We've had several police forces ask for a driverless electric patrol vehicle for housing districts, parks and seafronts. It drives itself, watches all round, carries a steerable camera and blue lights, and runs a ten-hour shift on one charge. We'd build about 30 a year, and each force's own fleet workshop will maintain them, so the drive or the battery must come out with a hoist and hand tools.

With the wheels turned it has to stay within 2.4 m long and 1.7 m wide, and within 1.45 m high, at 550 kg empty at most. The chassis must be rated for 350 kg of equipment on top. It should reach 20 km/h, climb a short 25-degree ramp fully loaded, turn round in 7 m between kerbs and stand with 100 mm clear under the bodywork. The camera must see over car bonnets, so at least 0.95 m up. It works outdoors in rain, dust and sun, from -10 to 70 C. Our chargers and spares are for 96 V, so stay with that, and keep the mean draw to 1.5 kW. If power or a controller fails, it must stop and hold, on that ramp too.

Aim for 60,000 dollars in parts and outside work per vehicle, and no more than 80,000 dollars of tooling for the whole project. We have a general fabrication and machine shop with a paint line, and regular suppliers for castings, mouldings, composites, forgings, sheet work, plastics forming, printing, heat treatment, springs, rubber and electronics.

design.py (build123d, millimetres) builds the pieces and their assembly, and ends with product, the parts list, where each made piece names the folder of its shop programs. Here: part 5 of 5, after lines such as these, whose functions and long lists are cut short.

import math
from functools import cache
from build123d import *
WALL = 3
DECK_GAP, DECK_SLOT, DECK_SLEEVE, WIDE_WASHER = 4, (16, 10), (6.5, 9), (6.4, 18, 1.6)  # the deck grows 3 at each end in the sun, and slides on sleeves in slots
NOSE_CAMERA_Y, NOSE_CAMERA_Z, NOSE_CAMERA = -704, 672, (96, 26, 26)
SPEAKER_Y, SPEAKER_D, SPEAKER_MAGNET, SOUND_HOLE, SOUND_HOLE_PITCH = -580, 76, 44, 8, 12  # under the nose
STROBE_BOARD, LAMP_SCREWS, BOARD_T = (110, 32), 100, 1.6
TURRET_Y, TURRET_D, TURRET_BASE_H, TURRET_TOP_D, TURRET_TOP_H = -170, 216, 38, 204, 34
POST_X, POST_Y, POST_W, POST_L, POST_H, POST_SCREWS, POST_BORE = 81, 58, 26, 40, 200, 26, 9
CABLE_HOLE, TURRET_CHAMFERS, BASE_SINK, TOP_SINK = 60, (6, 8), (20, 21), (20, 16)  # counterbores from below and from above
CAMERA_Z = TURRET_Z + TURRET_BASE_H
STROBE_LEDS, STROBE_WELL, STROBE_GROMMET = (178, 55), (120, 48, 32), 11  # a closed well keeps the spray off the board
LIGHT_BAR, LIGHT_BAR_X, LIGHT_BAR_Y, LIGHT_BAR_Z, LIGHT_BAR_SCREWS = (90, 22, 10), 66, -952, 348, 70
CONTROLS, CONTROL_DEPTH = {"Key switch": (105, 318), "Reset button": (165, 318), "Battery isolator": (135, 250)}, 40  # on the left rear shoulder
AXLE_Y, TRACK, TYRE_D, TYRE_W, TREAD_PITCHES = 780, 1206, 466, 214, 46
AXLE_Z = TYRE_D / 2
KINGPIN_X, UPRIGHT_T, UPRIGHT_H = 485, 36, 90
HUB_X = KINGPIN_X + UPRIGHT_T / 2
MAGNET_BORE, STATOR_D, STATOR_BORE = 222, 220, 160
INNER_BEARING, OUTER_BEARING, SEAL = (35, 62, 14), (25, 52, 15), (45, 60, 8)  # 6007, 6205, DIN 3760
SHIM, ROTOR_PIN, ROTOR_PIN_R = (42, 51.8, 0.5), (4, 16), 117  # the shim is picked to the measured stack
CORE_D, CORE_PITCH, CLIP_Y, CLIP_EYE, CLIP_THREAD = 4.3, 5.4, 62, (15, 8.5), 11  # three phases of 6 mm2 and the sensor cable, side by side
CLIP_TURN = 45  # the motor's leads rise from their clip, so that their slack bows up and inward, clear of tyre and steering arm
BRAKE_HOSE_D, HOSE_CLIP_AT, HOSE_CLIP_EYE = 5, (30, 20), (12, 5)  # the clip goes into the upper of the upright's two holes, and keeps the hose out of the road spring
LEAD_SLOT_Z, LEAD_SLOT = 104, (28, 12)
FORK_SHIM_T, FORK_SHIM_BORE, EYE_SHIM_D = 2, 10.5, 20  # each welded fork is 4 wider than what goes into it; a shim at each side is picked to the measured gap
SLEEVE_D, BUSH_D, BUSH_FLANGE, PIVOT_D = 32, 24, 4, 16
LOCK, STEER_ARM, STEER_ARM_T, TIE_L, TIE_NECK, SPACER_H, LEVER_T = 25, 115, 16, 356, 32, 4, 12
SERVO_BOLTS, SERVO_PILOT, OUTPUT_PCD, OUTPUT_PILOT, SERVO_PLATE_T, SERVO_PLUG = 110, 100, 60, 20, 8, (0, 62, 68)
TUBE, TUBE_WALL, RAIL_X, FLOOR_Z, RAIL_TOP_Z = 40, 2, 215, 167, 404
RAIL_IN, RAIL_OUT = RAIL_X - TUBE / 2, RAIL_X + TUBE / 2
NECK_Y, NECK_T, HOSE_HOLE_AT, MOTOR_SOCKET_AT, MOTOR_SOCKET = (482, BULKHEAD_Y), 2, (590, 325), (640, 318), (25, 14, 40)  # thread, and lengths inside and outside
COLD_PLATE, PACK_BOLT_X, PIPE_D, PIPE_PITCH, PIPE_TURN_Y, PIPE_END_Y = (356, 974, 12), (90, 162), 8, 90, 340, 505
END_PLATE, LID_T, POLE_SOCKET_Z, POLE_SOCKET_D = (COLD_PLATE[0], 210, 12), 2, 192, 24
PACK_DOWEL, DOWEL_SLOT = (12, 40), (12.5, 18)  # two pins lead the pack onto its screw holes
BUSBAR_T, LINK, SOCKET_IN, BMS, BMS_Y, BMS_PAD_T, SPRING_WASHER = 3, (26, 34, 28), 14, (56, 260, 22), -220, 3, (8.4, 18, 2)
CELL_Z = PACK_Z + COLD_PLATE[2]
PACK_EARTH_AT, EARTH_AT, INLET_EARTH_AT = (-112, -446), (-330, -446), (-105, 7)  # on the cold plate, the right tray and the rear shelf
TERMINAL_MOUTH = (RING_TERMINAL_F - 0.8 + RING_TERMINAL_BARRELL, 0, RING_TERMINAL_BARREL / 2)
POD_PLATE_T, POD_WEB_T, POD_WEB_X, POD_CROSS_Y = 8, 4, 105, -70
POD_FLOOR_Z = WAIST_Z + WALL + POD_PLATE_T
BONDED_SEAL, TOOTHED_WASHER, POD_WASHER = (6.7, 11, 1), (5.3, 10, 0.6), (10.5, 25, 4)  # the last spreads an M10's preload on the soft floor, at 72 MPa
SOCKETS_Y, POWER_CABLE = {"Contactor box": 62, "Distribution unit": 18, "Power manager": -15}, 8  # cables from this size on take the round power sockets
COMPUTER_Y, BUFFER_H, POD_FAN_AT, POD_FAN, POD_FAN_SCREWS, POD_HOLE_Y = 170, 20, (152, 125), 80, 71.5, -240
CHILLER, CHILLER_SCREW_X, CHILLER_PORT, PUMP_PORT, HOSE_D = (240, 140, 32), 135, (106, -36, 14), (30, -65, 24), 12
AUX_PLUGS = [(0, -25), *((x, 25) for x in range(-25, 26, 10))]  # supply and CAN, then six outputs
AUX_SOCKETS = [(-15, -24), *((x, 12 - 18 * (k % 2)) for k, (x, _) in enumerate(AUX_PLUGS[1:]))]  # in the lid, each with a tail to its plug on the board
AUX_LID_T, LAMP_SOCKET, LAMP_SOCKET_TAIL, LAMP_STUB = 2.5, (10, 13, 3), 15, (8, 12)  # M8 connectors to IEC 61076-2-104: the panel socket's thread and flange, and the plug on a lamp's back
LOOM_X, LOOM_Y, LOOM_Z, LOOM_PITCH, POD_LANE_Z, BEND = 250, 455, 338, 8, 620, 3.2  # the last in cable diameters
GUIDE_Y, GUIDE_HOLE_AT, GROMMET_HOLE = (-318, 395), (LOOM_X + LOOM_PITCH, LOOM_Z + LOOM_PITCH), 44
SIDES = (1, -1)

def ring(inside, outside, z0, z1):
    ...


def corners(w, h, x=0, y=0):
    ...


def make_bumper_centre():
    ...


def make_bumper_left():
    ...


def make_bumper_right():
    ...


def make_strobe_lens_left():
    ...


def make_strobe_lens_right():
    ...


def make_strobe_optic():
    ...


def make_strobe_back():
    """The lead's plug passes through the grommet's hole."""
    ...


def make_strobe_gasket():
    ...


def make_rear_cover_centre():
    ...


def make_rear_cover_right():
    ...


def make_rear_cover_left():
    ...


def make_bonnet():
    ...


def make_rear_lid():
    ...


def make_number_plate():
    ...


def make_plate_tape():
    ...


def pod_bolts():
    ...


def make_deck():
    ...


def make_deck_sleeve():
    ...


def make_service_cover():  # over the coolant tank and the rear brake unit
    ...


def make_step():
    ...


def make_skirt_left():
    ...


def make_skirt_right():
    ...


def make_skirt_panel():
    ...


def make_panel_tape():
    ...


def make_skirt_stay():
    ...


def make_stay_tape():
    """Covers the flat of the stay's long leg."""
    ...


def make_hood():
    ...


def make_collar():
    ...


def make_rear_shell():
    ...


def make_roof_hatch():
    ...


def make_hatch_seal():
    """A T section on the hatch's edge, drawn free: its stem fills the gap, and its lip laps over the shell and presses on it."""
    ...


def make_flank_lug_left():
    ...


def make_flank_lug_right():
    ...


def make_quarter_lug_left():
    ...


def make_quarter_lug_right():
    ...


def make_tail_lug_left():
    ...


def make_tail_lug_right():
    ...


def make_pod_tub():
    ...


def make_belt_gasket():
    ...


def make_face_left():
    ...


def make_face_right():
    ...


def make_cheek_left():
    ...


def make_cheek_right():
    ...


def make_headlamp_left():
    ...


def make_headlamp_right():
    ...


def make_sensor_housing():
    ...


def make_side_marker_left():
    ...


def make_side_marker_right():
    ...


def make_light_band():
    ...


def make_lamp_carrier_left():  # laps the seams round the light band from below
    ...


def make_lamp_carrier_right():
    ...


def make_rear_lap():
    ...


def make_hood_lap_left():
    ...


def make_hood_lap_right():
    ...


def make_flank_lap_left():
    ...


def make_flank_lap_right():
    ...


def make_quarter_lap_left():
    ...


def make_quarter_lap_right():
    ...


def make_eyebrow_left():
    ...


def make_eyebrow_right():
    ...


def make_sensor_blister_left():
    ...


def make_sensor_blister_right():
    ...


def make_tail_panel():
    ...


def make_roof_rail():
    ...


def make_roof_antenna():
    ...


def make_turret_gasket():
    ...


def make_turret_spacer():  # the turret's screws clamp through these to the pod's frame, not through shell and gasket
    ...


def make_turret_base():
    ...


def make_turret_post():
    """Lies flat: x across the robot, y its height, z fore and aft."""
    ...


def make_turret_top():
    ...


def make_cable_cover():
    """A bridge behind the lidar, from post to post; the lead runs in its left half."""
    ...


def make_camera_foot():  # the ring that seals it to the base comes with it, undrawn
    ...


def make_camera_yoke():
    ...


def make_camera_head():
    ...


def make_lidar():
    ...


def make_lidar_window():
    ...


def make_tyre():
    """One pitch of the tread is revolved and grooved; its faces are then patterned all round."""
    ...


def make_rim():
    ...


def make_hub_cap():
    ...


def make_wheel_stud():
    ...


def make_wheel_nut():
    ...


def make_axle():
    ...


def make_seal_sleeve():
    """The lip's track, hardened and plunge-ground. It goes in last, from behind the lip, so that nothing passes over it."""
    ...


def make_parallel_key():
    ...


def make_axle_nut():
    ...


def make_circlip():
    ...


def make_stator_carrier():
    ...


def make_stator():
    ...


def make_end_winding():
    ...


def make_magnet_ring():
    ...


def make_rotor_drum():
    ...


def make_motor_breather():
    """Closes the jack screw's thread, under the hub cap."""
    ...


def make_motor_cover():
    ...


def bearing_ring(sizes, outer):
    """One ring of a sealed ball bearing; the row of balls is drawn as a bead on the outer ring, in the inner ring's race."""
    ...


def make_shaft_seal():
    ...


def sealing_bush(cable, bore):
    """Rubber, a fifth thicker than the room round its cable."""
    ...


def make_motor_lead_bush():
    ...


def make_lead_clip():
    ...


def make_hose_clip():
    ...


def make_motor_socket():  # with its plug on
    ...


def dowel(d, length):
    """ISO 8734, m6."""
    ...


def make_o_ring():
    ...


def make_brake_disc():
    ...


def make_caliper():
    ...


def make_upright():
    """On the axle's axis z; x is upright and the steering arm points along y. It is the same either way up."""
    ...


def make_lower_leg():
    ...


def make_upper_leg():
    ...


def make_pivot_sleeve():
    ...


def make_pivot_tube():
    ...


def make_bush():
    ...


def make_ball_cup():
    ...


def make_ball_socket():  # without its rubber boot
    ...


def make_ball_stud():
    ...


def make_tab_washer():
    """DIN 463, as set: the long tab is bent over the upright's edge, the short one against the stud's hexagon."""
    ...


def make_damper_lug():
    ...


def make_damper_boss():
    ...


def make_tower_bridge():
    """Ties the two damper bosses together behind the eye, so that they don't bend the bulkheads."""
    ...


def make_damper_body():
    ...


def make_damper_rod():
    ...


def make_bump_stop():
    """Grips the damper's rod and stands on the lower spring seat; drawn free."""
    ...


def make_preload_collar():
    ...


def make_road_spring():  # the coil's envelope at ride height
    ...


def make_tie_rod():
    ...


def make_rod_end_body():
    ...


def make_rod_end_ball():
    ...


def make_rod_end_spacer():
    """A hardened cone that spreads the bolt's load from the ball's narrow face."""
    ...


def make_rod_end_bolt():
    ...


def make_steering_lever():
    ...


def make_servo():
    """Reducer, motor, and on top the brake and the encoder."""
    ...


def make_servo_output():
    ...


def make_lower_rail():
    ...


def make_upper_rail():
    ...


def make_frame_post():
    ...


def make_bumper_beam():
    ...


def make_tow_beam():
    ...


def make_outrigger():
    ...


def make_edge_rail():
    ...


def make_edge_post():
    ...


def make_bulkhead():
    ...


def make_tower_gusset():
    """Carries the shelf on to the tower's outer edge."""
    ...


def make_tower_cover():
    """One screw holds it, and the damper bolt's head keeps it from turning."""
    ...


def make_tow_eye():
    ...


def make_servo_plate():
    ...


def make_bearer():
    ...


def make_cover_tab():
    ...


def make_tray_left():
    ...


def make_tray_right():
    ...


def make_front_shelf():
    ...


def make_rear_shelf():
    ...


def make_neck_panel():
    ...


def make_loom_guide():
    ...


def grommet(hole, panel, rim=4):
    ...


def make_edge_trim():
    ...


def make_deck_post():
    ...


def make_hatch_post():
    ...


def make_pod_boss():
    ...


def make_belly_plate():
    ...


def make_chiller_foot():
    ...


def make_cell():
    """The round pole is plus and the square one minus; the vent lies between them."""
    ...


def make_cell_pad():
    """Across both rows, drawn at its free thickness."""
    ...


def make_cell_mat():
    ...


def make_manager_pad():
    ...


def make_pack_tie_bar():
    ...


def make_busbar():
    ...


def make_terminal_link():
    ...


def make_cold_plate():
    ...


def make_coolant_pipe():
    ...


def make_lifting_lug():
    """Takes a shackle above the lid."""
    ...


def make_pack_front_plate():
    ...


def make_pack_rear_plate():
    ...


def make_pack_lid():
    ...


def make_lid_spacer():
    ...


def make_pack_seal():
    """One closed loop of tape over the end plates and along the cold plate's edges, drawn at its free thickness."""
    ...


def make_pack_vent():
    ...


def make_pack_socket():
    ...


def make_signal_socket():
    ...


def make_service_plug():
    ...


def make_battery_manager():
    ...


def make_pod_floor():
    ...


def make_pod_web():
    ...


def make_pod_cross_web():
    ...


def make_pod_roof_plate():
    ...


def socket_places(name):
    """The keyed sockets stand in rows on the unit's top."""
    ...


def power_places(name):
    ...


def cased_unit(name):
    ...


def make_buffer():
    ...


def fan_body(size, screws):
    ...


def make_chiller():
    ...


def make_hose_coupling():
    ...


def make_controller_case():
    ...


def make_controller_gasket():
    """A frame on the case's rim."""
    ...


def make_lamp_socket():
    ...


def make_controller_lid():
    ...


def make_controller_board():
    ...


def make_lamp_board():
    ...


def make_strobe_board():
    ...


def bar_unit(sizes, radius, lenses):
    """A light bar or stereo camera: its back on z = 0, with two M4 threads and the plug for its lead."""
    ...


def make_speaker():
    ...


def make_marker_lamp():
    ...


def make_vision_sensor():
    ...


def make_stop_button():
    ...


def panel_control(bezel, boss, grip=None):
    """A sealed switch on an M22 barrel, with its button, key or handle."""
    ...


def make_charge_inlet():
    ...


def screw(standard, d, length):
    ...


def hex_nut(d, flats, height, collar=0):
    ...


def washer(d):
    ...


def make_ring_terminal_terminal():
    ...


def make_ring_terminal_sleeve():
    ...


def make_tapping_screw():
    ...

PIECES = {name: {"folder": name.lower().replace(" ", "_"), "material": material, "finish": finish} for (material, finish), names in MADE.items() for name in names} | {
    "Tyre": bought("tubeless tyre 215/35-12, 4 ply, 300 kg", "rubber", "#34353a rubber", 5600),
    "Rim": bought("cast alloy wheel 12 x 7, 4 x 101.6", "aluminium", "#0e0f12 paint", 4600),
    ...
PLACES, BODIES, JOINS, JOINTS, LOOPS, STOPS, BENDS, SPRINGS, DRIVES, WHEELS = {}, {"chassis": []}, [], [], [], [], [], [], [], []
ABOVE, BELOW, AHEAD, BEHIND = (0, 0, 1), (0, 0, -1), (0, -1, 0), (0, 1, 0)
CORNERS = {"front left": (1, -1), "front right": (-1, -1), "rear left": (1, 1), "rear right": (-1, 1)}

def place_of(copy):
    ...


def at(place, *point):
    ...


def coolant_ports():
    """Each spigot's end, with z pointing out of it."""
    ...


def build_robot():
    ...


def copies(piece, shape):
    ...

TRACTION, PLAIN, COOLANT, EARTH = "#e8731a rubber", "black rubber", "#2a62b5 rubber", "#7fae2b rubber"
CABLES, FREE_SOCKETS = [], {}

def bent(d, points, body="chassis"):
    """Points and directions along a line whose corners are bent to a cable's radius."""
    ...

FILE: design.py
def lay(d, finish, start, *between, end):
    """One cable; both of its ends are given from the terminal outward."""
    CABLES.append({"d": d, "finish": finish, "through": bent(d, [*start, *between, *end[::-1]])})


def lead(copy, point, way, length):
    return [Vector(at(place_of(copy), *(Vector(point) + Vector(way) * k))) for k in (0, length)]


def plug(copy, z, power=False):
    """The next free socket of a unit, and the point above it where the cable turns."""
    free = FREE_SOCKETS.setdefault((copy, power), (power_places if power else socket_places)(copy.rpartition("-")[0]))
    socket = Vector(at(place_of(copy), *free.pop()))
    return [socket, Vector(socket.X, socket.Y, z)]


def controller_plug(number, k, length=28):
    return lead(f"Controller lid-{number}", (*AUX_SOCKETS[k], AUX_LID_T + LAMP_SOCKET[2]), ABOVE, length)


def earth_lead(number):
    return lead(f"Ring terminal-{number}", TERMINAL_MOUTH, (1, 0, 0), 28)


def lamp_plug(copy):
    return lead(copy, (0, 0, 0), BELOW, 32)


def loom(d, finish, *ends):  # the tied bundle is drawn as nine lanes, in which cables overlap
    """A cable that takes the shortest way along the ring main round the pack; an end is a unit on a tray, or a lead."""
    row, column = divmod(len(CABLES) % 9, 3)
    z = LOOM_Z + row * LOOM_PITCH
    nodes = [Vector(x, y, z) for x, y in corners(2 * (LOOM_X + column * LOOM_PITCH), 2 * LOOM_Y)]
    start, end = (plug(tail, z, d >= POWER_CABLE) if isinstance(tail, str) else [Vector(p) for p in tail] for tail in ends)
    near, far = ([node for node in nodes if (node.X * p.X if abs(p.X) > RAIL_OUT else node.Y * p.Y) > 0] for p in (start[-1], end[-1]))
    way = []
    if near != far:
        a, b = min(((a, b) for a in near for b in far if a.X == b.X or a.Y == b.Y), key=lambda pair: sum((q - p).length for p, q in zip((start[-1], *pair), (*pair, end[-1]))))
        way = [a] if a == b else [a, b]
        for tail, node in ((start, a), (end, b)):
            if abs(tail[-1].X) > RAIL_OUT and abs(node.Y - tail[-1].Y) > 150:
                tail.append(Vector(node.X, tail[-1].Y + math.copysign(70, node.Y), z))
    lay(d, finish, start, *way, end=end)


def beside(points, offset):
    """The line of one core of a bundle, which starts at an offset from the bundle's line and keeps its place round the corners."""
    points = [Vector(p) for p in points]
    ways = [(b - a).normalized() for a, b in zip(points, points[1:])]
    core = [points[0] + Vector(offset)]
    for corner, before, after in zip(points[1:], ways, ways[1:] + ways[-1:]):
        core.append(core[-1] + before * ((corner - core[-1]).dot(before + after) / before.dot(before + after)))
    return core


def at_corner(name, points):
    """Points given by their distance from the middle, and from the axle outward and upward."""
    s, e = CORNERS[name]
    return [(s * x, e * (AXLE_Y + y), AXLE_Z + z) for x, y, z in points]


def wire_motor(name):  # 260 hang free between clip and plug, of which lock and travel take up to 255
    """Four cores from the stator through the axle, the bush and the clip to the plug on the neck panel."""
    slot, clip = HUB_X + LEAD_SLOT_Z + 4, HUB_X - UPRIGHT_T - CLIP_EYE[1]
    before, after, beyond = (Vector(clip, -CLIP_Y, 0) + Vector(0, -along, CLIP_EYE[0]).rotate(Axis.X, -CLIP_TURN) for along in (-14, 60, 110))
    x, y, z = RAIL_OUT + NECK_T + MOTOR_SOCKET[2], MOTOR_SOCKET_AT[0] - AXLE_Y, MOTOR_SOCKET_AT[1] - AXLE_Z
    moving = [(slot, -STATOR_BORE / 2, 0), (slot, 0, 0), (435, 0, 0), (440, -30, -32), before, after]
    for u, v in corners(CORE_PITCH, CORE_PITCH):
        core = beside(at_corner(name, [*moving, beyond, (x + 40, y, z), (x, y, z)]), (u, 0, v))
        CABLES.append({"d": CORE_D, "finish": PLAIN, "through": bent(CORE_D, core[:len(moving)], f"{name} upright") + bent(CORE_D, core[-2:])[1:]})


def wire_corners():
    for k, (name, (s, e)) in enumerate(CORNERS.items(), 1):
        socket, turn = lead(f"Motor socket-{k}", (0, 0, -MOTOR_SOCKET[1]), BELOW, 43)
        loom(14, TRACTION, f"Motor drive-{k}", [socket, turn - (s * 4, 0, 0), (turn.X - s * 4, e * 480, turn.Z)])
        wire_motor(name)
        y, z = e * HOSE_HOLE_AT[0], HOSE_HOLE_AT[1]
        lay(BRAKE_HOSE_D, PLAIN, lead(f"Brake unit-{(k + 1) // 2}", socket_places("Brake unit")[1 + s], ABOVE, 24), (s * 165, y, 414), end=[(s * (RAIL_OUT + 12), y, z + 8), (s * 165, y, z + 8)])
        clip, high = HUB_X - UPRIGHT_T - HOSE_CLIP_EYE[1], HOSE_CLIP_AT[0] + HOSE_CLIP_EYE[0]
        hose = [(clip, -HOSE_CLIP_AT[1] - 10, high), (clip, 0, high), (452, 30, high), (442, 87, 0), (HUB_X - 40, 87, 0)]  # 320 hang free ahead of the clip, drawn without that slack
        CABLES[-1]["through"] += bent(BRAKE_HOSE_D, at_corner(name, hose), f"{name} upright")
        loom(7, TRACTION, "Contactor box-1", lead(f"Steering servo-{k}", SERVO_PLUG, BEHIND, 230))
        loom(5, PLAIN, master_plug(), f"Motor drive-{k}")


def master_plug():
    socket, turn = plug("Master controller-1", 370)
    return [socket, turn, (turn.X, -LOOM_Y - 15, LOOM_Z)]


def wire_chassis():
    for k in (1, 2):
        socket, turn = lead(f"Pack socket-{k}", (0, 0, 24), ABOVE, 48)
        loom(12, TRACTION, [socket, turn, (turn.X + 2, turn.Y - 18, 280), (turn.X + 70, LOOM_Y, 282)], "Contactor box-1")
    loom(5, PLAIN, [*lead("Signal socket-1", (0, 0, 24), ABOVE, 30), (160, -LOOM_Y - 15, LOOM_Z)], "Safety relay-1")
    for d, unit in ((8, "Converter-1"), *((11, f"Motor drive-{k}") for k in (1, 2, 4, 3))):
        loom(d, TRACTION, "Contactor box-1", unit)
    for v in (-6, 6):
        loom(8, TRACTION, "Contactor box-1", [*lead("Charge inlet-1", (0, v, -30), BELOW, 72), (-20, 870, 260 + v), (-20, LOOM_Y + 22, 260 + v), (120, LOOM_Y + 10, 260 + v)])
    inboard = [(-60, 868, 322), (-50, 730, 322)]
    lay(5, EARTH, lead("Charge inlet-1", (11, 0, -30), BELOW, 66), *inboard, (-95, 695, 316), end=earth_lead(3))
    loom(4, PLAIN, "Contactor box-1", [*lead("Charge inlet-1", (-11, 0, -30), BELOW, 66), *inboard, (-90, 700, 328), (-90, 480, 328)])
    for d, source, load in ((10, "Converter-1", "Power manager-1"), (10, "Power manager-1", "Distribution unit-1"),
                            (5, "Distribution unit-1", "Safety relay-1"), (5, "Safety relay-1", "Contactor box-1"), (6, "Distribution unit-1", master_plug())):
        loom(d, PLAIN, source, load)
    for k, e in ((1, -1), (2, 1)):
        loom(6, PLAIN, "Distribution unit-1", [*lead(f"Brake unit-{k}", socket_places("Brake unit")[1], ABOVE, 26), (-90, e * 540, 416), (-150, e * 480, LOOM_Z)])
    loom(4, PLAIN, "Distribution unit-1", [*plug("Coolant pump-1", 420), (-60, 500, 410), (-150, 470, LOOM_Z)])
    loom(8, PLAIN, "Distribution unit-1", [*lead("Chiller-1", (-52, -41, 110), AHEAD, 155), (-100, 700, LOOM_Z), (-100, 480, LOOM_Z)])  # 2 x 2.5 mm2 and the CAN pair
    loom(4, PLAIN, [*lead("Signal socket-1", (0, 0, 24), ABOVE, 30), (60, -LOOM_Y - 15, LOOM_Z)], "Converter-1")
    backup, manager = ([*tail, (-GUIDE_HOLE_AT[0], tail[0].Y, GUIDE_HOLE_AT[1])] for tail in (plug(unit, LOOM_Z, power=True) for unit in ("Backup battery-1", "Power manager-1")))
    for d, unit, control, v in ((8, backup, "Battery isolator-1", -5), (8, manager, "Battery isolator-1", 5), (4, "Power manager-1", "Key switch-1", -3), (4, "Converter-1", "Key switch-1", 3),
                                (4, "Safety relay-1", "Reset button-1", 0)):
        terminal, turn = lead(control, (0, v, -CONTROL_DEPTH), BELOW, 50)
        loom(d, PLAIN, unit, [terminal, turn, *((x, y, 318 + v) for x, y in ((190, 872), (48, 872), (48, 730), (84, 700), (84, 480)))])
    loom(5, PLAIN, "Distribution unit-1", [*controller_plug(1, 0, 36), (20, -480, LOOM_Z)])
    for k, s in enumerate(SIDES):
        ahead = [(84 + 8 * k, -690, 350), (s * 20 + 20, -740, 350), (s * 40, -880, 350)]
        lay(3, PLAIN, controller_plug(1, 1 + k), *ahead, end=lamp_plug(f"Strobe board-{1 + k}"))
        lay(3, PLAIN, controller_plug(1, 3 + k), *ahead, end=lead(f"Light bar-{1 + k}", (0, 0, -LAMP_STUB[1]), BELOW, 30))
        loom(3, PLAIN, [*controller_plug(1, 5 + k), (150, -480, LOOM_Z)], [*lead(f"Tail lamp-{1 + k}", (0, 0, -LAMP_STUB[1]), BELOW, 16), (s * 132, 950, 328), (s * 132, 880, 328),
                                                                       (s * 40, 866, 328), (s * 20 + 20, 740, 328), (95, 700, 328), (95, 480, 328)])


def wire_pack():
    """A sense wire from the BMS to each busbar and link, its signal lead, and the strap that bonds the case to the frame."""
    z = CELL_Z + POLE_SOCKET_Z
    taps = sorted(((place * Pos(0, y, BUSBAR_T)).position for piece, y in (("Busbar", 0), ("Terminal link", LINK[1] - 5)) for place in PLACES[piece]), key=lambda tap: tap.Y)
    for k, tap in enumerate(taps):
        s, y = math.copysign(1, tap.X), BMS_Y + 4 * (k - len(taps) / 2)
        tap += (s * 9, 0, 0)
        lay(1.2, "red rubber", [(s * (BMS[0] / 2 + out), y, z + 9) for out in (0, 24)], end=[tap, (tap.X, tap.Y, z + 9)])
    lay(4, PLAIN, [(0, BMS_Y - BMS[1] / 2 - out, z) for out in (0, 16)], end=lead("Signal socket-1", (0, 0, -SOCKET_IN), BELOW, 36))
    lay(5, EARTH, earth_lead(1), *((-x, EARTH_AT[1], FLOOR_Z + TUBE + 9) for x in (RAIL_IN - 10, RAIL_OUT + 10)), end=earth_lead(2))


def wire_controllers():  # each tail is 100 long, and drawn without that slack
    """Two cores from each socket in the lid to its plug on the board; the inlet has the CAN pair as well."""
    for number in (1, 2):
        for k, (socket, header) in enumerate(zip(AUX_SOCKETS, AUX_PLUGS)):
            for u in (-1, 1) if k else (-3, -1, 1, 3):
                lay(1.5, PLAIN, lead(f"Controller lid-{number}", (socket[0] + u, socket[1], AUX_LID_T - LAMP_SOCKET_TAIL), BELOW, 5),
                    end=lead(f"Controller board-{number}", (header[0] + u, header[1], BOARD_T), ABOVE, 13))


def plumb_cooling():
    z = CELL_Z - PIPE_D / 2 - 0.15
    pipe = {s: [(s * 1.5 * PIPE_PITCH, PIPE_END_Y + y, z) for y in (0, 110)] for s in SIDES}
    pump, chiller = ({s: lead(copy, (s * port[0], *port[1:]), AHEAD, 52) for s in SIDES} for copy, port in (("Coolant pump-1", PUMP_PORT), ("Chiller-1", CHILLER_PORT)))
    drop = Vector(0, 0, -84)
    lay(HOSE_D, COOLANT, pump[1], pump[1][1] + drop, (PUMP_PORT[0], PIPE_END_Y + 110, 205), end=pipe[1])
    lay(HOSE_D, COOLANT, pipe[-1], (-CHILLER_PORT[0], 750, 192), end=chiller[-1])
    lay(HOSE_D, COOLANT, chiller[1], (20, 740, 230), (-PUMP_PORT[0], 650, 230), pump[-1][1] + drop, end=pump[-1])


def wire_pod():
    z = POD_LANE_Z

    def waist(x):
        return [(x, POD_HOLE_Y, z), (x, POD_HOLE_Y, 416), (x - 155, -LOOM_Y - 10, 416), (x - 155, -LOOM_Y - 10, LOOM_Z)]

    def computer():
        return plug("Computer-1", z)

    loom(7, PLAIN, "Distribution unit-1", [*computer(), *waist(-5)])
    for k, s in enumerate(SIDES, 1):
        loom(5, PLAIN, "Safety relay-1", [*lead(f"Emergency stop button-{2 + k}", (0, 0, -47), BELOW, 60), (s * 55, 300, z), (s * 55, -100, z), *waist(s * 16)])
        lay(3, PLAIN, computer(), (s * 40, -330, z), end=lead(f"Vision sensor-{2 * k - 1}", (0, 0, -24), BELOW, 40))
        for lamp in (2 * k - 1, 2 * k):
            lay(3, PLAIN, lamp_plug(f"Lamp board-{k}"), end=lead(f"Marker lamp-{lamp}", (0, 0, -14), BELOW, 30))
        lay(3, PLAIN, computer(), (s * 60, 350, z), end=lead(f"Vision sensor-{2 * k}", (0, 0, -24), BELOW, 50))
        ahead = [(-150, -320, z), (s * 150, -400, 700)]
        lay(3, PLAIN, controller_plug(2, k), *ahead, end=lamp_plug(f"Strobe board-{2 + k}"))
        lay(3, PLAIN, controller_plug(2, 2 + k), *ahead, end=lamp_plug(f"Lamp board-{k}"))
        lay(3, PLAIN, controller_plug(2, 4 + k), (-POD_FAN_AT[0], 20, 530), *[(POD_FAN_AT[0], 20, 530)] * (s > 0), end=lead(f"Pod fan-{k}", (28, -36, 25), ABOVE, 40))
    lay(3, PLAIN, computer(), end=lead("Vision sensor-5", (0, 0, -24), BELOW, 60))
    lay(4, PLAIN, computer(), (8, -330, z), end=lead("Stereo camera-1", (0, 0, -LAMP_STUB[1]), BELOW, 48))
    lay(6, PLAIN, computer(), end=lead("Camera foot-1", (0, 0, 0), BELOW, CAMERA_Z - z))
    post, crown = (POST_X, TURRET_Y + POST_Y), CAMERA_Z + POST_H + TURRET_TOP_H + 13
    lay(5, PLAIN, computer(), (30, -90, z), (*post, z), (*post, crown), end=lead("Lidar-1", (26.9, 26.9, 13), (0.707, 0.707, 0), 24))
    lay(5, PLAIN, computer(), (45, -160, z), end=plug("Router-1", z))
    lay(5, PLAIN, computer(), (-45, -160, z), end=controller_plug(2, 0, 80))
    lay(5, PLAIN, plug("Router-1", 700), (60, 200, 800), end=lead("Roof antenna-1", (3, 0, -14), BELOW, 60))
    lay(5, PLAIN, plug("Inertial unit-1", 700), (-20, 200, 800), end=lead("Roof antenna-1", (-3, 0, -14), BELOW, 60))
    lay(4, PLAIN, computer(), end=plug("Inertial unit-1", z))
    lay(4, PLAIN, computer(), (-24, -330, z), end=lead("Speaker-1", (0, SPEAKER_MAGNET / 2, 27), BEHIND, 40))


def wire_front_stops():
    """Beside the lamps' leads through the front bulkheads, and with the same slack for taking the bumper off."""
    for k, s in enumerate(SIDES, 1):
        loom(5, PLAIN, "Safety relay-1", [*lead(f"Emergency stop button-{k}", (0, 0, -47), BELOW, 20), (s * 40, -880, 350), (s * 20 + 20, -740, 350),
                                          (125, -690, 346), (125, -500, 346), (150, -480, LOOM_Z)])


def harness():
    wire_corners()
    wire_chassis()
    plumb_cooling()
    wire_pod()
    wire_pack()
    wire_controllers()
    wire_front_stops()
    return CABLES


if __name__ == "__main__":
    order = build_robot()
    assembly = Compound(children=[
        *copies("Lower rail", make_lower_rail()),  # Lower rail
        *copies("Upper rail", make_upper_rail()),  # Upper rail
        *copies("Bearer", make_bearer()),  # Bearer
        *copies("Bulkhead", make_bulkhead()),  # Bulkhead
        *copies("Servo plate", make_servo_plate()),  # Servo plate
        *copies("Tower bridge", make_tower_bridge()),  # Tower bridge
        *copies("Damper boss", make_damper_boss()),  # Damper boss
        *copies("Cover tab", make_cover_tab()),  # Cover tab
        *copies("Bumper beam", make_bumper_beam()),  # Bumper beam
        *copies("Tow beam", make_tow_beam()),  # Tow beam
        *copies("Tow eye", make_tow_eye()),  # Tow eye
        *copies("Chiller foot", make_chiller_foot()),  # Chiller foot
        *copies("Front shelf", make_front_shelf()),  # Front shelf
        *copies("Rear shelf", make_rear_shelf()),  # Rear shelf
        *copies("Frame post", make_frame_post()),  # Frame post
        *copies("Tray left", make_tray_left()),  # Tray left
        *copies("Outrigger", make_outrigger()),  # Outrigger
        *copies("Edge post", make_edge_post()),  # Edge post
        *copies("Edge rail", make_edge_rail()),  # Edge rail
        *copies("Loom guide", make_loom_guide()),  # Loom guide
        *copies("Hatch post", make_hatch_post()),  # Hatch post
        *copies("Deck post", make_deck_post()),  # Deck post
        *copies("Pod boss", make_pod_boss()),  # Pod boss
        *copies("Neck panel", make_neck_panel()),  # Neck panel
        *copies("Tower gusset", make_tower_gusset()),  # Tower gusset
        *copies("Tower cover", make_tower_cover()),  # Tower cover
        *copies("Tray right", make_tray_right()),  # Tray right
        *copies("Edge trim", make_edge_trim()),  # Edge trim
        *copies("Axle", make_axle()),  # Axle
        *copies("Motor cover", make_motor_cover()),  # Motor cover
        *copies("Rotor drum", make_rotor_drum()),  # Rotor drum
        *copies("Stator carrier", make_stator_carrier()),  # Stator carrier
        *copies("Parallel key", make_parallel_key()),  # Parallel key
        *copies("Inboard bearing inner ring", bearing_ring(INNER_BEARING, outer=False)),  # Inboard bearing inner ring
        *copies("Inboard bearing outer ring", bearing_ring(INNER_BEARING, outer=True)),  # Inboard bearing outer ring
        *copies("Outboard bearing inner ring", bearing_ring(OUTER_BEARING, outer=False)),  # Outboard bearing inner ring
        *copies("Outboard bearing outer ring", bearing_ring(OUTER_BEARING, outer=True)),  # Outboard bearing outer ring
        *copies("Hub motor stator", make_stator()),  # Hub motor stator
        *copies("Hub motor winding", make_end_winding()),  # Hub motor winding
        *copies("Hub motor rotor", make_magnet_ring()),  # Hub motor rotor
        *copies("Wheel stud", make_wheel_stud()),  # Wheel stud
        *copies("Circlip", make_circlip()),  # Circlip
        *copies("Motor lead bush", make_motor_lead_bush()),  # Motor lead bush
        *copies("Lead clip", make_lead_clip()),  # Lead clip
        *copies("Hose clip", make_hose_clip()),  # Hose clip
        *copies("Rotor pin", dowel(*ROTOR_PIN)),  # Rotor pin
        *copies("Tab washer", make_tab_washer()),  # Tab washer
        *copies("Bearing shim", ring(*SHIM[:2], 0, SHIM[2])),  # Bearing shim
        *copies("Washer M12", washer(12)),  # Washer M12
        *copies("Cover O-ring", make_o_ring()),  # Cover O-ring
        *copies("Shaft seal", make_shaft_seal()),  # Shaft seal
        *copies("Seal sleeve", make_seal_sleeve()),  # Seal sleeve
        *copies("Motor breather", make_motor_breather()),  # Motor breather
        *copies("Cap screw M5x16, thread lock", screw("ISO4762", 5, 16)),  # Cap screw M5x16, thread lock
        *copies("Brake disc", make_brake_disc()),  # Brake disc
        *copies("Cap screw M6x16, thread lock", screw("ISO4762", 6, 16)),  # Cap screw M6x16, thread lock
        *copies("Upright", make_upright()),  # Upright
        *copies("Axle nut", make_axle_nut()),  # Axle nut
        *copies("Brake caliper", make_caliper()),  # Brake caliper
        *copies("Cap screw M8x35, thread lock", screw("ISO4762", 8, 35)),  # Cap screw M8x35, thread lock
        *copies("Pivot sleeve", make_pivot_sleeve()),  # Pivot sleeve
        *copies("Ball cup", make_ball_cup()),  # Ball cup
        *copies("Lower leg", make_lower_leg()),  # Lower leg
        *copies("Damper lug", make_damper_lug()),  # Damper lug
        *copies("Bush", make_bush()),  # Bush
        *copies("Ball joint socket", make_ball_socket()),  # Ball joint socket
        *copies("Pivot tube", make_pivot_tube()),  # Pivot tube
        *copies("Ball joint stud", make_ball_stud()),  # Ball joint stud
        *copies("Upper leg", make_upper_leg()),  # Upper leg
        *copies("Damper body", make_damper_body()),  # Damper body
        *copies("Damper rod", make_damper_rod()),  # Damper rod
        *copies("Bump stop", make_bump_stop()),  # Bump stop
        *copies("Road spring", make_road_spring()),  # Road spring
        *copies("Preload collar", make_preload_collar()),  # Preload collar

        *copies("Pivot shim", ring(FORK_SHIM_BORE, SLEEVE_D, 0, FORK_SHIM_T)),  # Pivot shim
        *copies("Eye shim", ring(FORK_SHIM_BORE, EYE_SHIM_D, 0, FORK_SHIM_T)),  # Eye shim
        *copies("Pivot screw M10x75", screw("ISO4762", 10, 75)),  # Pivot screw M10x75
        *copies("Lock nut M10", hex_nut(10, 16, 8.4, 3)),  # Lock nut M10
        *copies("Steering servo", make_servo()),  # Steering servo
        *copies("Steering servo output", make_servo_output()),  # Steering servo output
        *copies("Cap screw M8x20, thread lock", screw("ISO4762", 8, 20)),  # Cap screw M8x20, thread lock
        *copies("Steering lever", make_steering_lever()),  # Steering lever
        *copies("Cap screw M8x25, thread lock", screw("ISO4762", 8, 25)),  # Cap screw M8x25, thread lock
        *copies("Tie rod", make_tie_rod()),  # Tie rod
        *copies("Rod end body", make_rod_end_body()),  # Rod end body
        *copies("Rod end ball", make_rod_end_ball()),  # Rod end ball
        *copies("Jam nut M12", hex_nut(12, 18, 6)),  # Jam nut M12
        *copies("Rod end spacer", make_rod_end_spacer()),  # Rod end spacer
        *copies("Rod end bolt", make_rod_end_bolt()),  # Rod end bolt
        *copies("Lock nut M12", hex_nut(12, 18, 10.8, 3.6)),  # Lock nut M12
        *copies("Pivot screw M10x170", screw("ISO4762", 10, 170)),  # Pivot screw M10x170
        *copies("Cold plate", make_cold_plate()),  # Cold plate
        *copies("Coolant pipe", make_coolant_pipe()),  # Coolant pipe
        *copies("Cell", make_cell()),  # Cell
        *copies("Cell pad", make_cell_pad()),  # Cell pad
        *copies("Cell mat", make_cell_mat()),  # Cell mat
        *copies("Manager pad", make_manager_pad()),  # Manager pad
        *copies("Pack tie bar", make_pack_tie_bar()),  # Pack tie bar
        *copies("Pack seal", make_pack_seal()),  # Pack seal
        *copies("Pack vent", make_pack_vent()),  # Pack vent
        *copies("Busbar", make_busbar()),  # Busbar
        *copies("Pack front plate", make_pack_front_plate()),  # Pack front plate
        *copies("Pack rear plate", make_pack_rear_plate()),  # Pack rear plate
        *copies("Cap screw M5x25, thread lock", screw("ISO4762", 5, 25)),  # Cap screw M5x25, thread lock
        *copies("Terminal link", make_terminal_link()),  # Terminal link
        *copies("Pack socket", make_pack_socket()),  # Pack socket
        *copies("Cap screw M8x16, thread lock", screw("ISO4762", 8, 16)),  # Cap screw M8x16, thread lock
        *copies("Conical washer", ring(*SPRING_WASHER[:2], 0, SPRING_WASHER[2])),  # Conical washer
        *copies("Cap screw M6x25, thread lock", screw("ISO4762", 6, 25)),  # Cap screw M6x25, thread lock
        *copies("Battery manager", make_battery_manager()),  # Battery manager
        *copies("Signal socket", make_signal_socket()),  # Signal socket
        *copies("Pack lid", make_pack_lid()),  # Pack lid
        *copies("Lid spacer", make_lid_spacer()),  # Lid spacer
        *copies("Cap screw M4x12, thread lock", screw("ISO4762", 4, 12)),  # Cap screw M4x12, thread lock
        *copies("Lifting lug", make_lifting_lug()),  # Lifting lug
        *copies("Pack dowel", dowel(*PACK_DOWEL)),  # Pack dowel
        *copies("Toothed washer", ring(*TOOTHED_WASHER[:2], 0, TOOTHED_WASHER[2])),  # Toothed washer
        *copies("Ring terminal", make_ring_terminal_terminal()),  # Ring terminal
        *copies("Terminal sleeve", make_ring_terminal_sleeve()),  # Terminal sleeve
        *copies("Service plug", make_service_plug()),  # Service plug
        *copies("Washer M10", washer(10)),  # Washer M10
        *copies("Cap screw M10x25, thread lock", screw("ISO4762", 10, 25)),  # Cap screw M10x25, thread lock
        *copies("Cap screw M5x10, thread lock", screw("ISO4762", 5, 10)),  # Cap screw M5x10, thread lock
        *copies("Motor drive", cased_unit("Motor drive")),  # Motor drive
        *copies("Contactor box", cased_unit("Contactor box")),  # Contactor box
        *copies("Safety relay", cased_unit("Safety relay")),  # Safety relay
        *copies("Converter", cased_unit("Converter")),  # Converter
        *copies("Power manager", cased_unit("Power manager")),  # Power manager
        *copies("Distribution unit", cased_unit("Distribution unit")),  # Distribution unit
        *copies("Backup battery", cased_unit("Backup battery")),  # Backup battery
        *copies("Master controller", cased_unit("Master controller")),  # Master controller
        *copies("Brake unit", cased_unit("Brake unit")),  # Brake unit
        *copies("Coolant pump", cased_unit("Coolant pump")),  # Coolant pump
        *copies("Controller case", make_controller_case()),  # Controller case
        *copies("Controller board", make_controller_board()),  # Controller board
        *copies("Board screw", make_tapping_screw()),  # Board screw
        *copies("Controller gasket", make_controller_gasket()),  # Controller gasket
        *copies("Controller lid", make_controller_lid()),  # Controller lid
        *copies("Controller inlet", make_lamp_socket()),  # Controller inlet
        *copies("Lamp socket", make_lamp_socket()),  # Lamp socket
        *copies("Lamp socket nut", hex_nut(LAMP_SOCKET[0], 12, 2.5)),  # Lamp socket nut
        *copies("Button screw M5x50, nylon locking patch", screw("ISO7380", 5, 50)),  # Button screw M5x50, nylon locking patch
        *copies("Chiller", make_chiller()),  # Chiller
        *copies("Cap screw M6x12, thread lock", screw("ISO4762", 6, 12)),  # Cap screw M6x12, thread lock
        *copies("Grommet", grommet(GROMMET_HOLE, NECK_T)),  # Grommet
        *copies("Motor socket", make_motor_socket()),  # Motor socket
        *copies("Socket nut", hex_nut(MOTOR_SOCKET[0], 32, 6)),  # Socket nut
        *copies("Hose coupling", make_hose_coupling()),  # Hose coupling
        *copies("Belly plate", make_belly_plate()),  # Belly plate
        *copies("Button screw M6x12, nylon locking patch", screw("ISO7380", 6, 12)),  # Button screw M6x12, nylon locking patch
        *copies("Deck", make_deck()),  # Deck
        *copies("Deck sleeve", make_deck_sleeve()),  # Deck sleeve
        *copies("Wide washer", ring(*WIDE_WASHER[:2], 0, WIDE_WASHER[2])),  # Wide washer
        *copies("Washer M6", washer(6)),  # Washer M6
        *copies("Button screw M6x16, nylon locking patch", screw("ISO7380", 6, 16)),  # Button screw M6x16, nylon locking patch
        *copies("Step", make_step()),  # Step
        *copies("Service cover", make_service_cover()),  # Service cover
        *copies("Button screw M6x25, nylon locking patch", screw("ISO7380", 6, 25)),  # Button screw M6x25, nylon locking patch
        *copies("Skirt left", make_skirt_left()),  # Skirt left
        *copies("Skirt stay", make_skirt_stay()),  # Skirt stay
        *copies("Skirt panel", make_skirt_panel()),  # Skirt panel
        *copies("Stay tape", make_stay_tape()),  # Stay tape
        *copies("Panel tape", make_panel_tape()),  # Panel tape
        *copies("Skirt right", make_skirt_right()),  # Skirt right
        *copies("Bumper centre", make_bumper_centre()),  # Bumper centre
        *copies("Rear cover centre", make_rear_cover_centre()),  # Rear cover centre
        *copies("Bumper left", make_bumper_left()),  # Bumper left
        *copies("Strobe lens left", make_strobe_lens_left()),  # Strobe lens left
        *copies("Strobe optic", make_strobe_optic()),  # Strobe optic
        *copies("Strobe board", make_strobe_board()),  # Strobe board
        *copies("Strobe back", make_strobe_back()),  # Strobe back
        *copies("Strobe gasket", make_strobe_gasket()),  # Strobe gasket
        *copies("Lamp grommet", grommet(STROBE_GROMMET, WALL, 1.5)),  # Lamp grommet
        *copies("Light bar", bar_unit(LIGHT_BAR, 4, 6)),  # Light bar
        *copies("Cap screw M4x10, thread lock", screw("ISO4762", 4, 10)),  # Cap screw M4x10, thread lock
        *copies("Rear cover left", make_rear_cover_left()),  # Rear cover left
        *copies("Tail lamp", bar_unit(LIGHT_BAR, 4, 6)),  # Tail lamp
        *copies("Bumper right", make_bumper_right()),  # Bumper right
        *copies("Strobe lens right", make_strobe_lens_right()),  # Strobe lens right
        *copies("Rear cover right", make_rear_cover_right()),  # Rear cover right
        *copies("Number plate", make_number_plate()),  # Number plate
        *copies("Plate tape", make_plate_tape()),  # Plate tape
        *copies("Charge inlet", make_charge_inlet()),  # Charge inlet
        *copies("Inlet nut", hex_nut(40, 48, 7)),  # Inlet nut
        *copies("Key switch", panel_control(30, 19, (3, 20, 22))),  # Key switch
        *copies("Reset button", panel_control(30, 22)),  # Reset button
        *copies("Battery isolator", panel_control(46, 26, (10, 44, 16))),  # Battery isolator
        *copies("Insert M6", ring(6, 7, -10, 0)),  # Insert M6
        *copies("Washer M8", washer(8)),  # Washer M8
        *copies("Button screw M8x20, nylon locking patch", screw("ISO7380", 8, 20)),  # Button screw M8x20, nylon locking patch
        *copies("Bonnet", make_bonnet()),  # Bonnet
        *copies("Rear lid", make_rear_lid()),  # Rear lid
        *copies("Rim", make_rim()),  # Rim
        *copies("Tyre", make_tyre()),  # Tyre
        *copies("Wheel nut", make_wheel_nut()),  # Wheel nut
        *copies("Hub cap", make_hub_cap()),  # Hub cap
        *copies("Pod tub", make_pod_tub()),  # Pod tub
        *copies("Belt gasket", make_belt_gasket()),  # Belt gasket
        *copies("Vision sensor", make_vision_sensor()),  # Vision sensor
        *copies("Panel nut", hex_nut(22, 26, 5)),  # Panel nut
        *copies("Side marker left", make_side_marker_left()),  # Side marker left
        *copies("Side marker right", make_side_marker_right()),  # Side marker right
        *copies("Speaker", make_speaker()),  # Speaker
        *copies("Pod floor", make_pod_floor()),  # Pod floor
        *copies("Pod roof plate", make_pod_roof_plate()),  # Pod roof plate
        *copies("Pod web", make_pod_web()),  # Pod web
        *copies("Pod cross web", make_pod_cross_web()),  # Pod cross web
        *copies("Router", cased_unit("Router")),  # Router
        *copies("Inertial unit", cased_unit("Inertial unit")),  # Inertial unit
        *copies("Rubber buffer", make_buffer()),  # Rubber buffer
        *copies("Computer", cased_unit("Computer")),  # Computer
        *copies("Pod fan", fan_body(POD_FAN, POD_FAN_SCREWS)),  # Pod fan
        *copies("Cap screw M4x30, thread lock", screw("ISO4762", 4, 30)),  # Cap screw M4x30, thread lock
        *copies("Waist grommet", grommet(CABLE_HOLE, POD_PLATE_T)),  # Waist grommet
        *copies("Pod washer", ring(*POD_WASHER[:2], 0, POD_WASHER[2])),  # Pod washer
        *copies("Cap screw M10x30, thread lock", screw("ISO4762", 10, 30)),  # Cap screw M10x30, thread lock
        *copies("Collar", make_collar()),  # Collar
        *copies("Roof hatch", make_roof_hatch()),  # Roof hatch
        *copies("Hood", make_hood()),  # Hood
        *copies("Light band", make_light_band()),  # Light band
        *copies("Rear shell", make_rear_shell()),  # Rear shell
        *copies("Rear lap", make_rear_lap()),  # Rear lap
        *copies("Cheek left", make_cheek_left()),  # Cheek left
        *copies("Face left", make_face_left()),  # Face left
        *copies("Hood lap left", make_hood_lap_left()),  # Hood lap left
        *copies("Hood lap right", make_hood_lap_right()),  # Hood lap right
        *copies("Flank lap left", make_flank_lap_left()),  # Flank lap left
        *copies("Flank lap right", make_flank_lap_right()),  # Flank lap right
        *copies("Quarter lap left", make_quarter_lap_left()),  # Quarter lap left
        *copies("Quarter lap right", make_quarter_lap_right()),  # Quarter lap right
        *copies("Flank lug left", make_flank_lug_left()),  # Flank lug left
        *copies("Flank lug right", make_flank_lug_right()),  # Flank lug right
        *copies("Quarter lug left", make_quarter_lug_left()),  # Quarter lug left
        *copies("Quarter lug right", make_quarter_lug_right()),  # Quarter lug right
        *copies("Tail lug left", make_tail_lug_left()),  # Tail lug left
        *copies("Tail lug right", make_tail_lug_right()),  # Tail lug right
        *copies("Eyebrow left", make_eyebrow_left()),  # Eyebrow left
        *copies("Eyebrow right", make_eyebrow_right()),  # Eyebrow right
        *copies("Marker lamp", make_marker_lamp()),  # Marker lamp
        *copies("Lamp carrier left", make_lamp_carrier_left()),  # Lamp carrier left
        *copies("Headlamp left", make_headlamp_left()),  # Headlamp left
        *copies("Lamp board", make_lamp_board()),  # Lamp board
        *copies("Sensor blister left", make_sensor_blister_left()),  # Sensor blister left
        *copies("Cheek right", make_cheek_right()),  # Cheek right
        *copies("Face right", make_face_right()),  # Face right
        *copies("Lamp carrier right", make_lamp_carrier_right()),  # Lamp carrier right
        *copies("Headlamp right", make_headlamp_right()),  # Headlamp right
        *copies("Sensor blister right", make_sensor_blister_right()),  # Sensor blister right
        *copies("Sensor housing", make_sensor_housing()),  # Sensor housing
        *copies("Stereo camera", bar_unit(NOSE_CAMERA, 9, 4)),  # Stereo camera
        *copies("Tail panel", make_tail_panel()),  # Tail panel
        *copies("Emergency stop button", make_stop_button()),  # Emergency stop button
        *copies("Roof antenna", make_roof_antenna()),  # Roof antenna
        *copies("Hatch seal", make_hatch_seal()),  # Hatch seal
        *copies("Roof rail", make_roof_rail()),  # Roof rail
        *copies("Bonded seal", ring(*BONDED_SEAL[:2], 0, BONDED_SEAL[2])),  # Bonded seal
        *copies("Camera foot", make_camera_foot()),  # Camera foot
        *copies("Camera yoke", make_camera_yoke()),  # Camera yoke
        *copies("Camera head", make_camera_head()),  # Camera head
        *copies("Turret top", make_turret_top()),  # Turret top
        *copies("Lidar", make_lidar()),  # Lidar
        *copies("Lidar window", make_lidar_window()),  # Lidar window
        *copies("Cap screw M4x20, thread lock", screw("ISO4762", 4, 20)),  # Cap screw M4x20, thread lock
        *copies("Turret base", make_turret_base()),  # Turret base
        *copies("Turret post", make_turret_post()),  # Turret post
        *copies("Turret screw M6x30, nylon locking patch", screw("ISO4762", 6, 30)),  # Turret screw M6x30, nylon locking patch
        *copies("Turret gasket", make_turret_gasket()),  # Turret gasket
        *copies("Turret spacer", make_turret_spacer()),  # Turret spacer
        *copies("Turret screw M6x35, nylon locking patch", screw("ISO4762", 6, 35)),  # Turret screw M6x35, nylon locking patch
        *copies("Lidar lead bush", sealing_bush(5, POST_BORE)),  # Lidar lead bush
        *copies("Cable cover", make_cable_cover()),  # Cable cover
    ])

    def steer(front, rear):
        return {f"{name} steering": front if e < 0 else rear for name, (_, e) in CORNERS.items()}

    product = {
        "name": "Micropolis M02 autonomous outdoor police patrol vehicle robot",
        "yearly": 30,
        "pieces": PIECES,
        "bodies": BODIES,
        "joins": JOINS,
        "joints": sorted(JOINTS, key=lambda joint: joint["name"].endswith("wheel")),
        "loops": LOOPS,
        "stops": STOPS,
        "bends": BENDS,
        "springs": SPRINGS,
        "drives": DRIVES,
        "rolls": {"along": AHEAD, "wheels": WHEELS},
        "carries": [{"on": [f"Pod boss-{k + 1}" for k in range(len(pod_bolts()))], "newtons": 3430}],
        "tools": [{"on": "Pod floor-1", "at": [0, 0, POD_FLOOR_Z], "payload_kg": 350}],  # the chassis's rating at the pod's flange; the pod has no cargo room
        # Rails
        #   96 V traction: pack (30 cells, 167 Ah, 250 A fuse at mid-string, BMS wired to every cell) > 2 x 50 mm2 > contactor box (fuses, precharge, two main contactors); 200 A, 416 A peak
        #                  both poles float, watched by the insulation monitor; a 6 mm2 strap bonds the pack's cold plate to the frame, on a stud of its own at each end
        #   96 V charge:   inlet > two single cores of 10 mm2 > the two charge contactors; 60 A. They close only on the charger's pilot, so the contacts are dead otherwise;
        #                  the plug-detect contact holds all eight drives in safe torque off, and the earth contact has its own stud on the frame
        #   24 V:          converter (1500 W), and backup battery through its isolator > power manager > distribution unit, a fuse to each circuit; 60 A, of which all loads together take 31
        #                  the converter has its own fuse ahead of the main contactors, so that it runs on through a stop and starts the vehicle with a flat backup battery
        #   5 V:           a regulator on each controller board; 30 mA. The computer feeds its own sensors over their cables.
        # Loads and inputs; every cable has all its cores, and the 24 V cables carry the CAN pair
        #   hub motor x4 (three phases, Hall sensors, thermistor): motor drive, 45 A, 90 A peak > hybrid cable > socket on the neck panel > 3 x 6 mm2 and a sensor cable > clip > sealing bush > hollow axle
        #   motor drive x4: 96 V and safe torque off from the contactor box, CAN from the master controller
        #   steering servo x4 (driver, brake and absolute encoder inside): 96 V, safe torque off and CAN from the contactor box, 5 A each, 14 A peak, through the bulkhead's window
        #   brake caliper x4 (spring-applied): hose from the axle's brake unit; brake unit x2: distribution unit, 4 A each
        #   chiller 10 A, on 2 x 2.5 mm2 behind a 15 A fuse; coolant pump, master controller, safety relay and chassis controller board, 5 A together: distribution unit
        #   stop button x4 (two contacts each), the rear two through the waist, and the BMS: safety relay > contactor coils, safe torque off of the wheel and steering drives and, in the distribution unit, the brake units' feed;
        #                  springs then close the wheel brakes and the servos' brakes. The backup battery reaches no drive.
        #   reset button: the safety relay's monitored reset input; nothing moves after a stop or after switching on until it is pressed
        #   key switch: one pole enables the converter, in series with the BMS's low-cell contact, the other the power manager's output; at off, nothing draws
        #   strobes, light bars, tail lamps: outputs 1 to 6 of the chassis controller board, by the M8 sockets in its lid
        #   roof lamps, headlamps (with the marker and step lamps), pod fans: outputs 1 to 6 of the pod controller board, likewise
        #   computer: distribution unit, 8 A through the waist; from it six vision sensors, the pan-tilt camera (steppers, encoders and slip ring inside),
        #   the lidar (up the left post), router, inertial unit, speaker and pod controller board
        #   roof antenna: one coaxial lead to the router, and one to the GNSS receiver in the inertial unit
        "cables": harness(),
        "order": order,
        "show": [{"move": {"roll": 700, "camera pan": 60}, "seconds": 1.5},
                 {"move": {**steer(LOCK, -LOCK), "camera pan": -90, "camera tilt": 45}, "seconds": 1.2},
                 {"move": {**steer(-LOCK, -LOCK), "camera pan": 0, "camera tilt": -15}, "seconds": 1.2},
                 {"move": {**steer(0, 0), "camera tilt": 0, "front left suspension": 8}, "seconds": 0.8},
                 {"move": {"roll": 1400, "front left suspension": 0}, "seconds": 1.5}],
        "spec": {"size": [1420, 2010, None], "grams": 453000, "volts": 96, "watts": 1500, "run_hours": 10, "celsius": [-10, 70], "use": "vehicle, outdoor",
                 "flows": [{"of": "water", "bar": 1, "in": at(coolant_ports()[0][1], 0, 0, -2), "out": at(coolant_ports()[1][1], 0, 0, -2), "bore": 5}]},  # with glycol, through the cold plate
    }
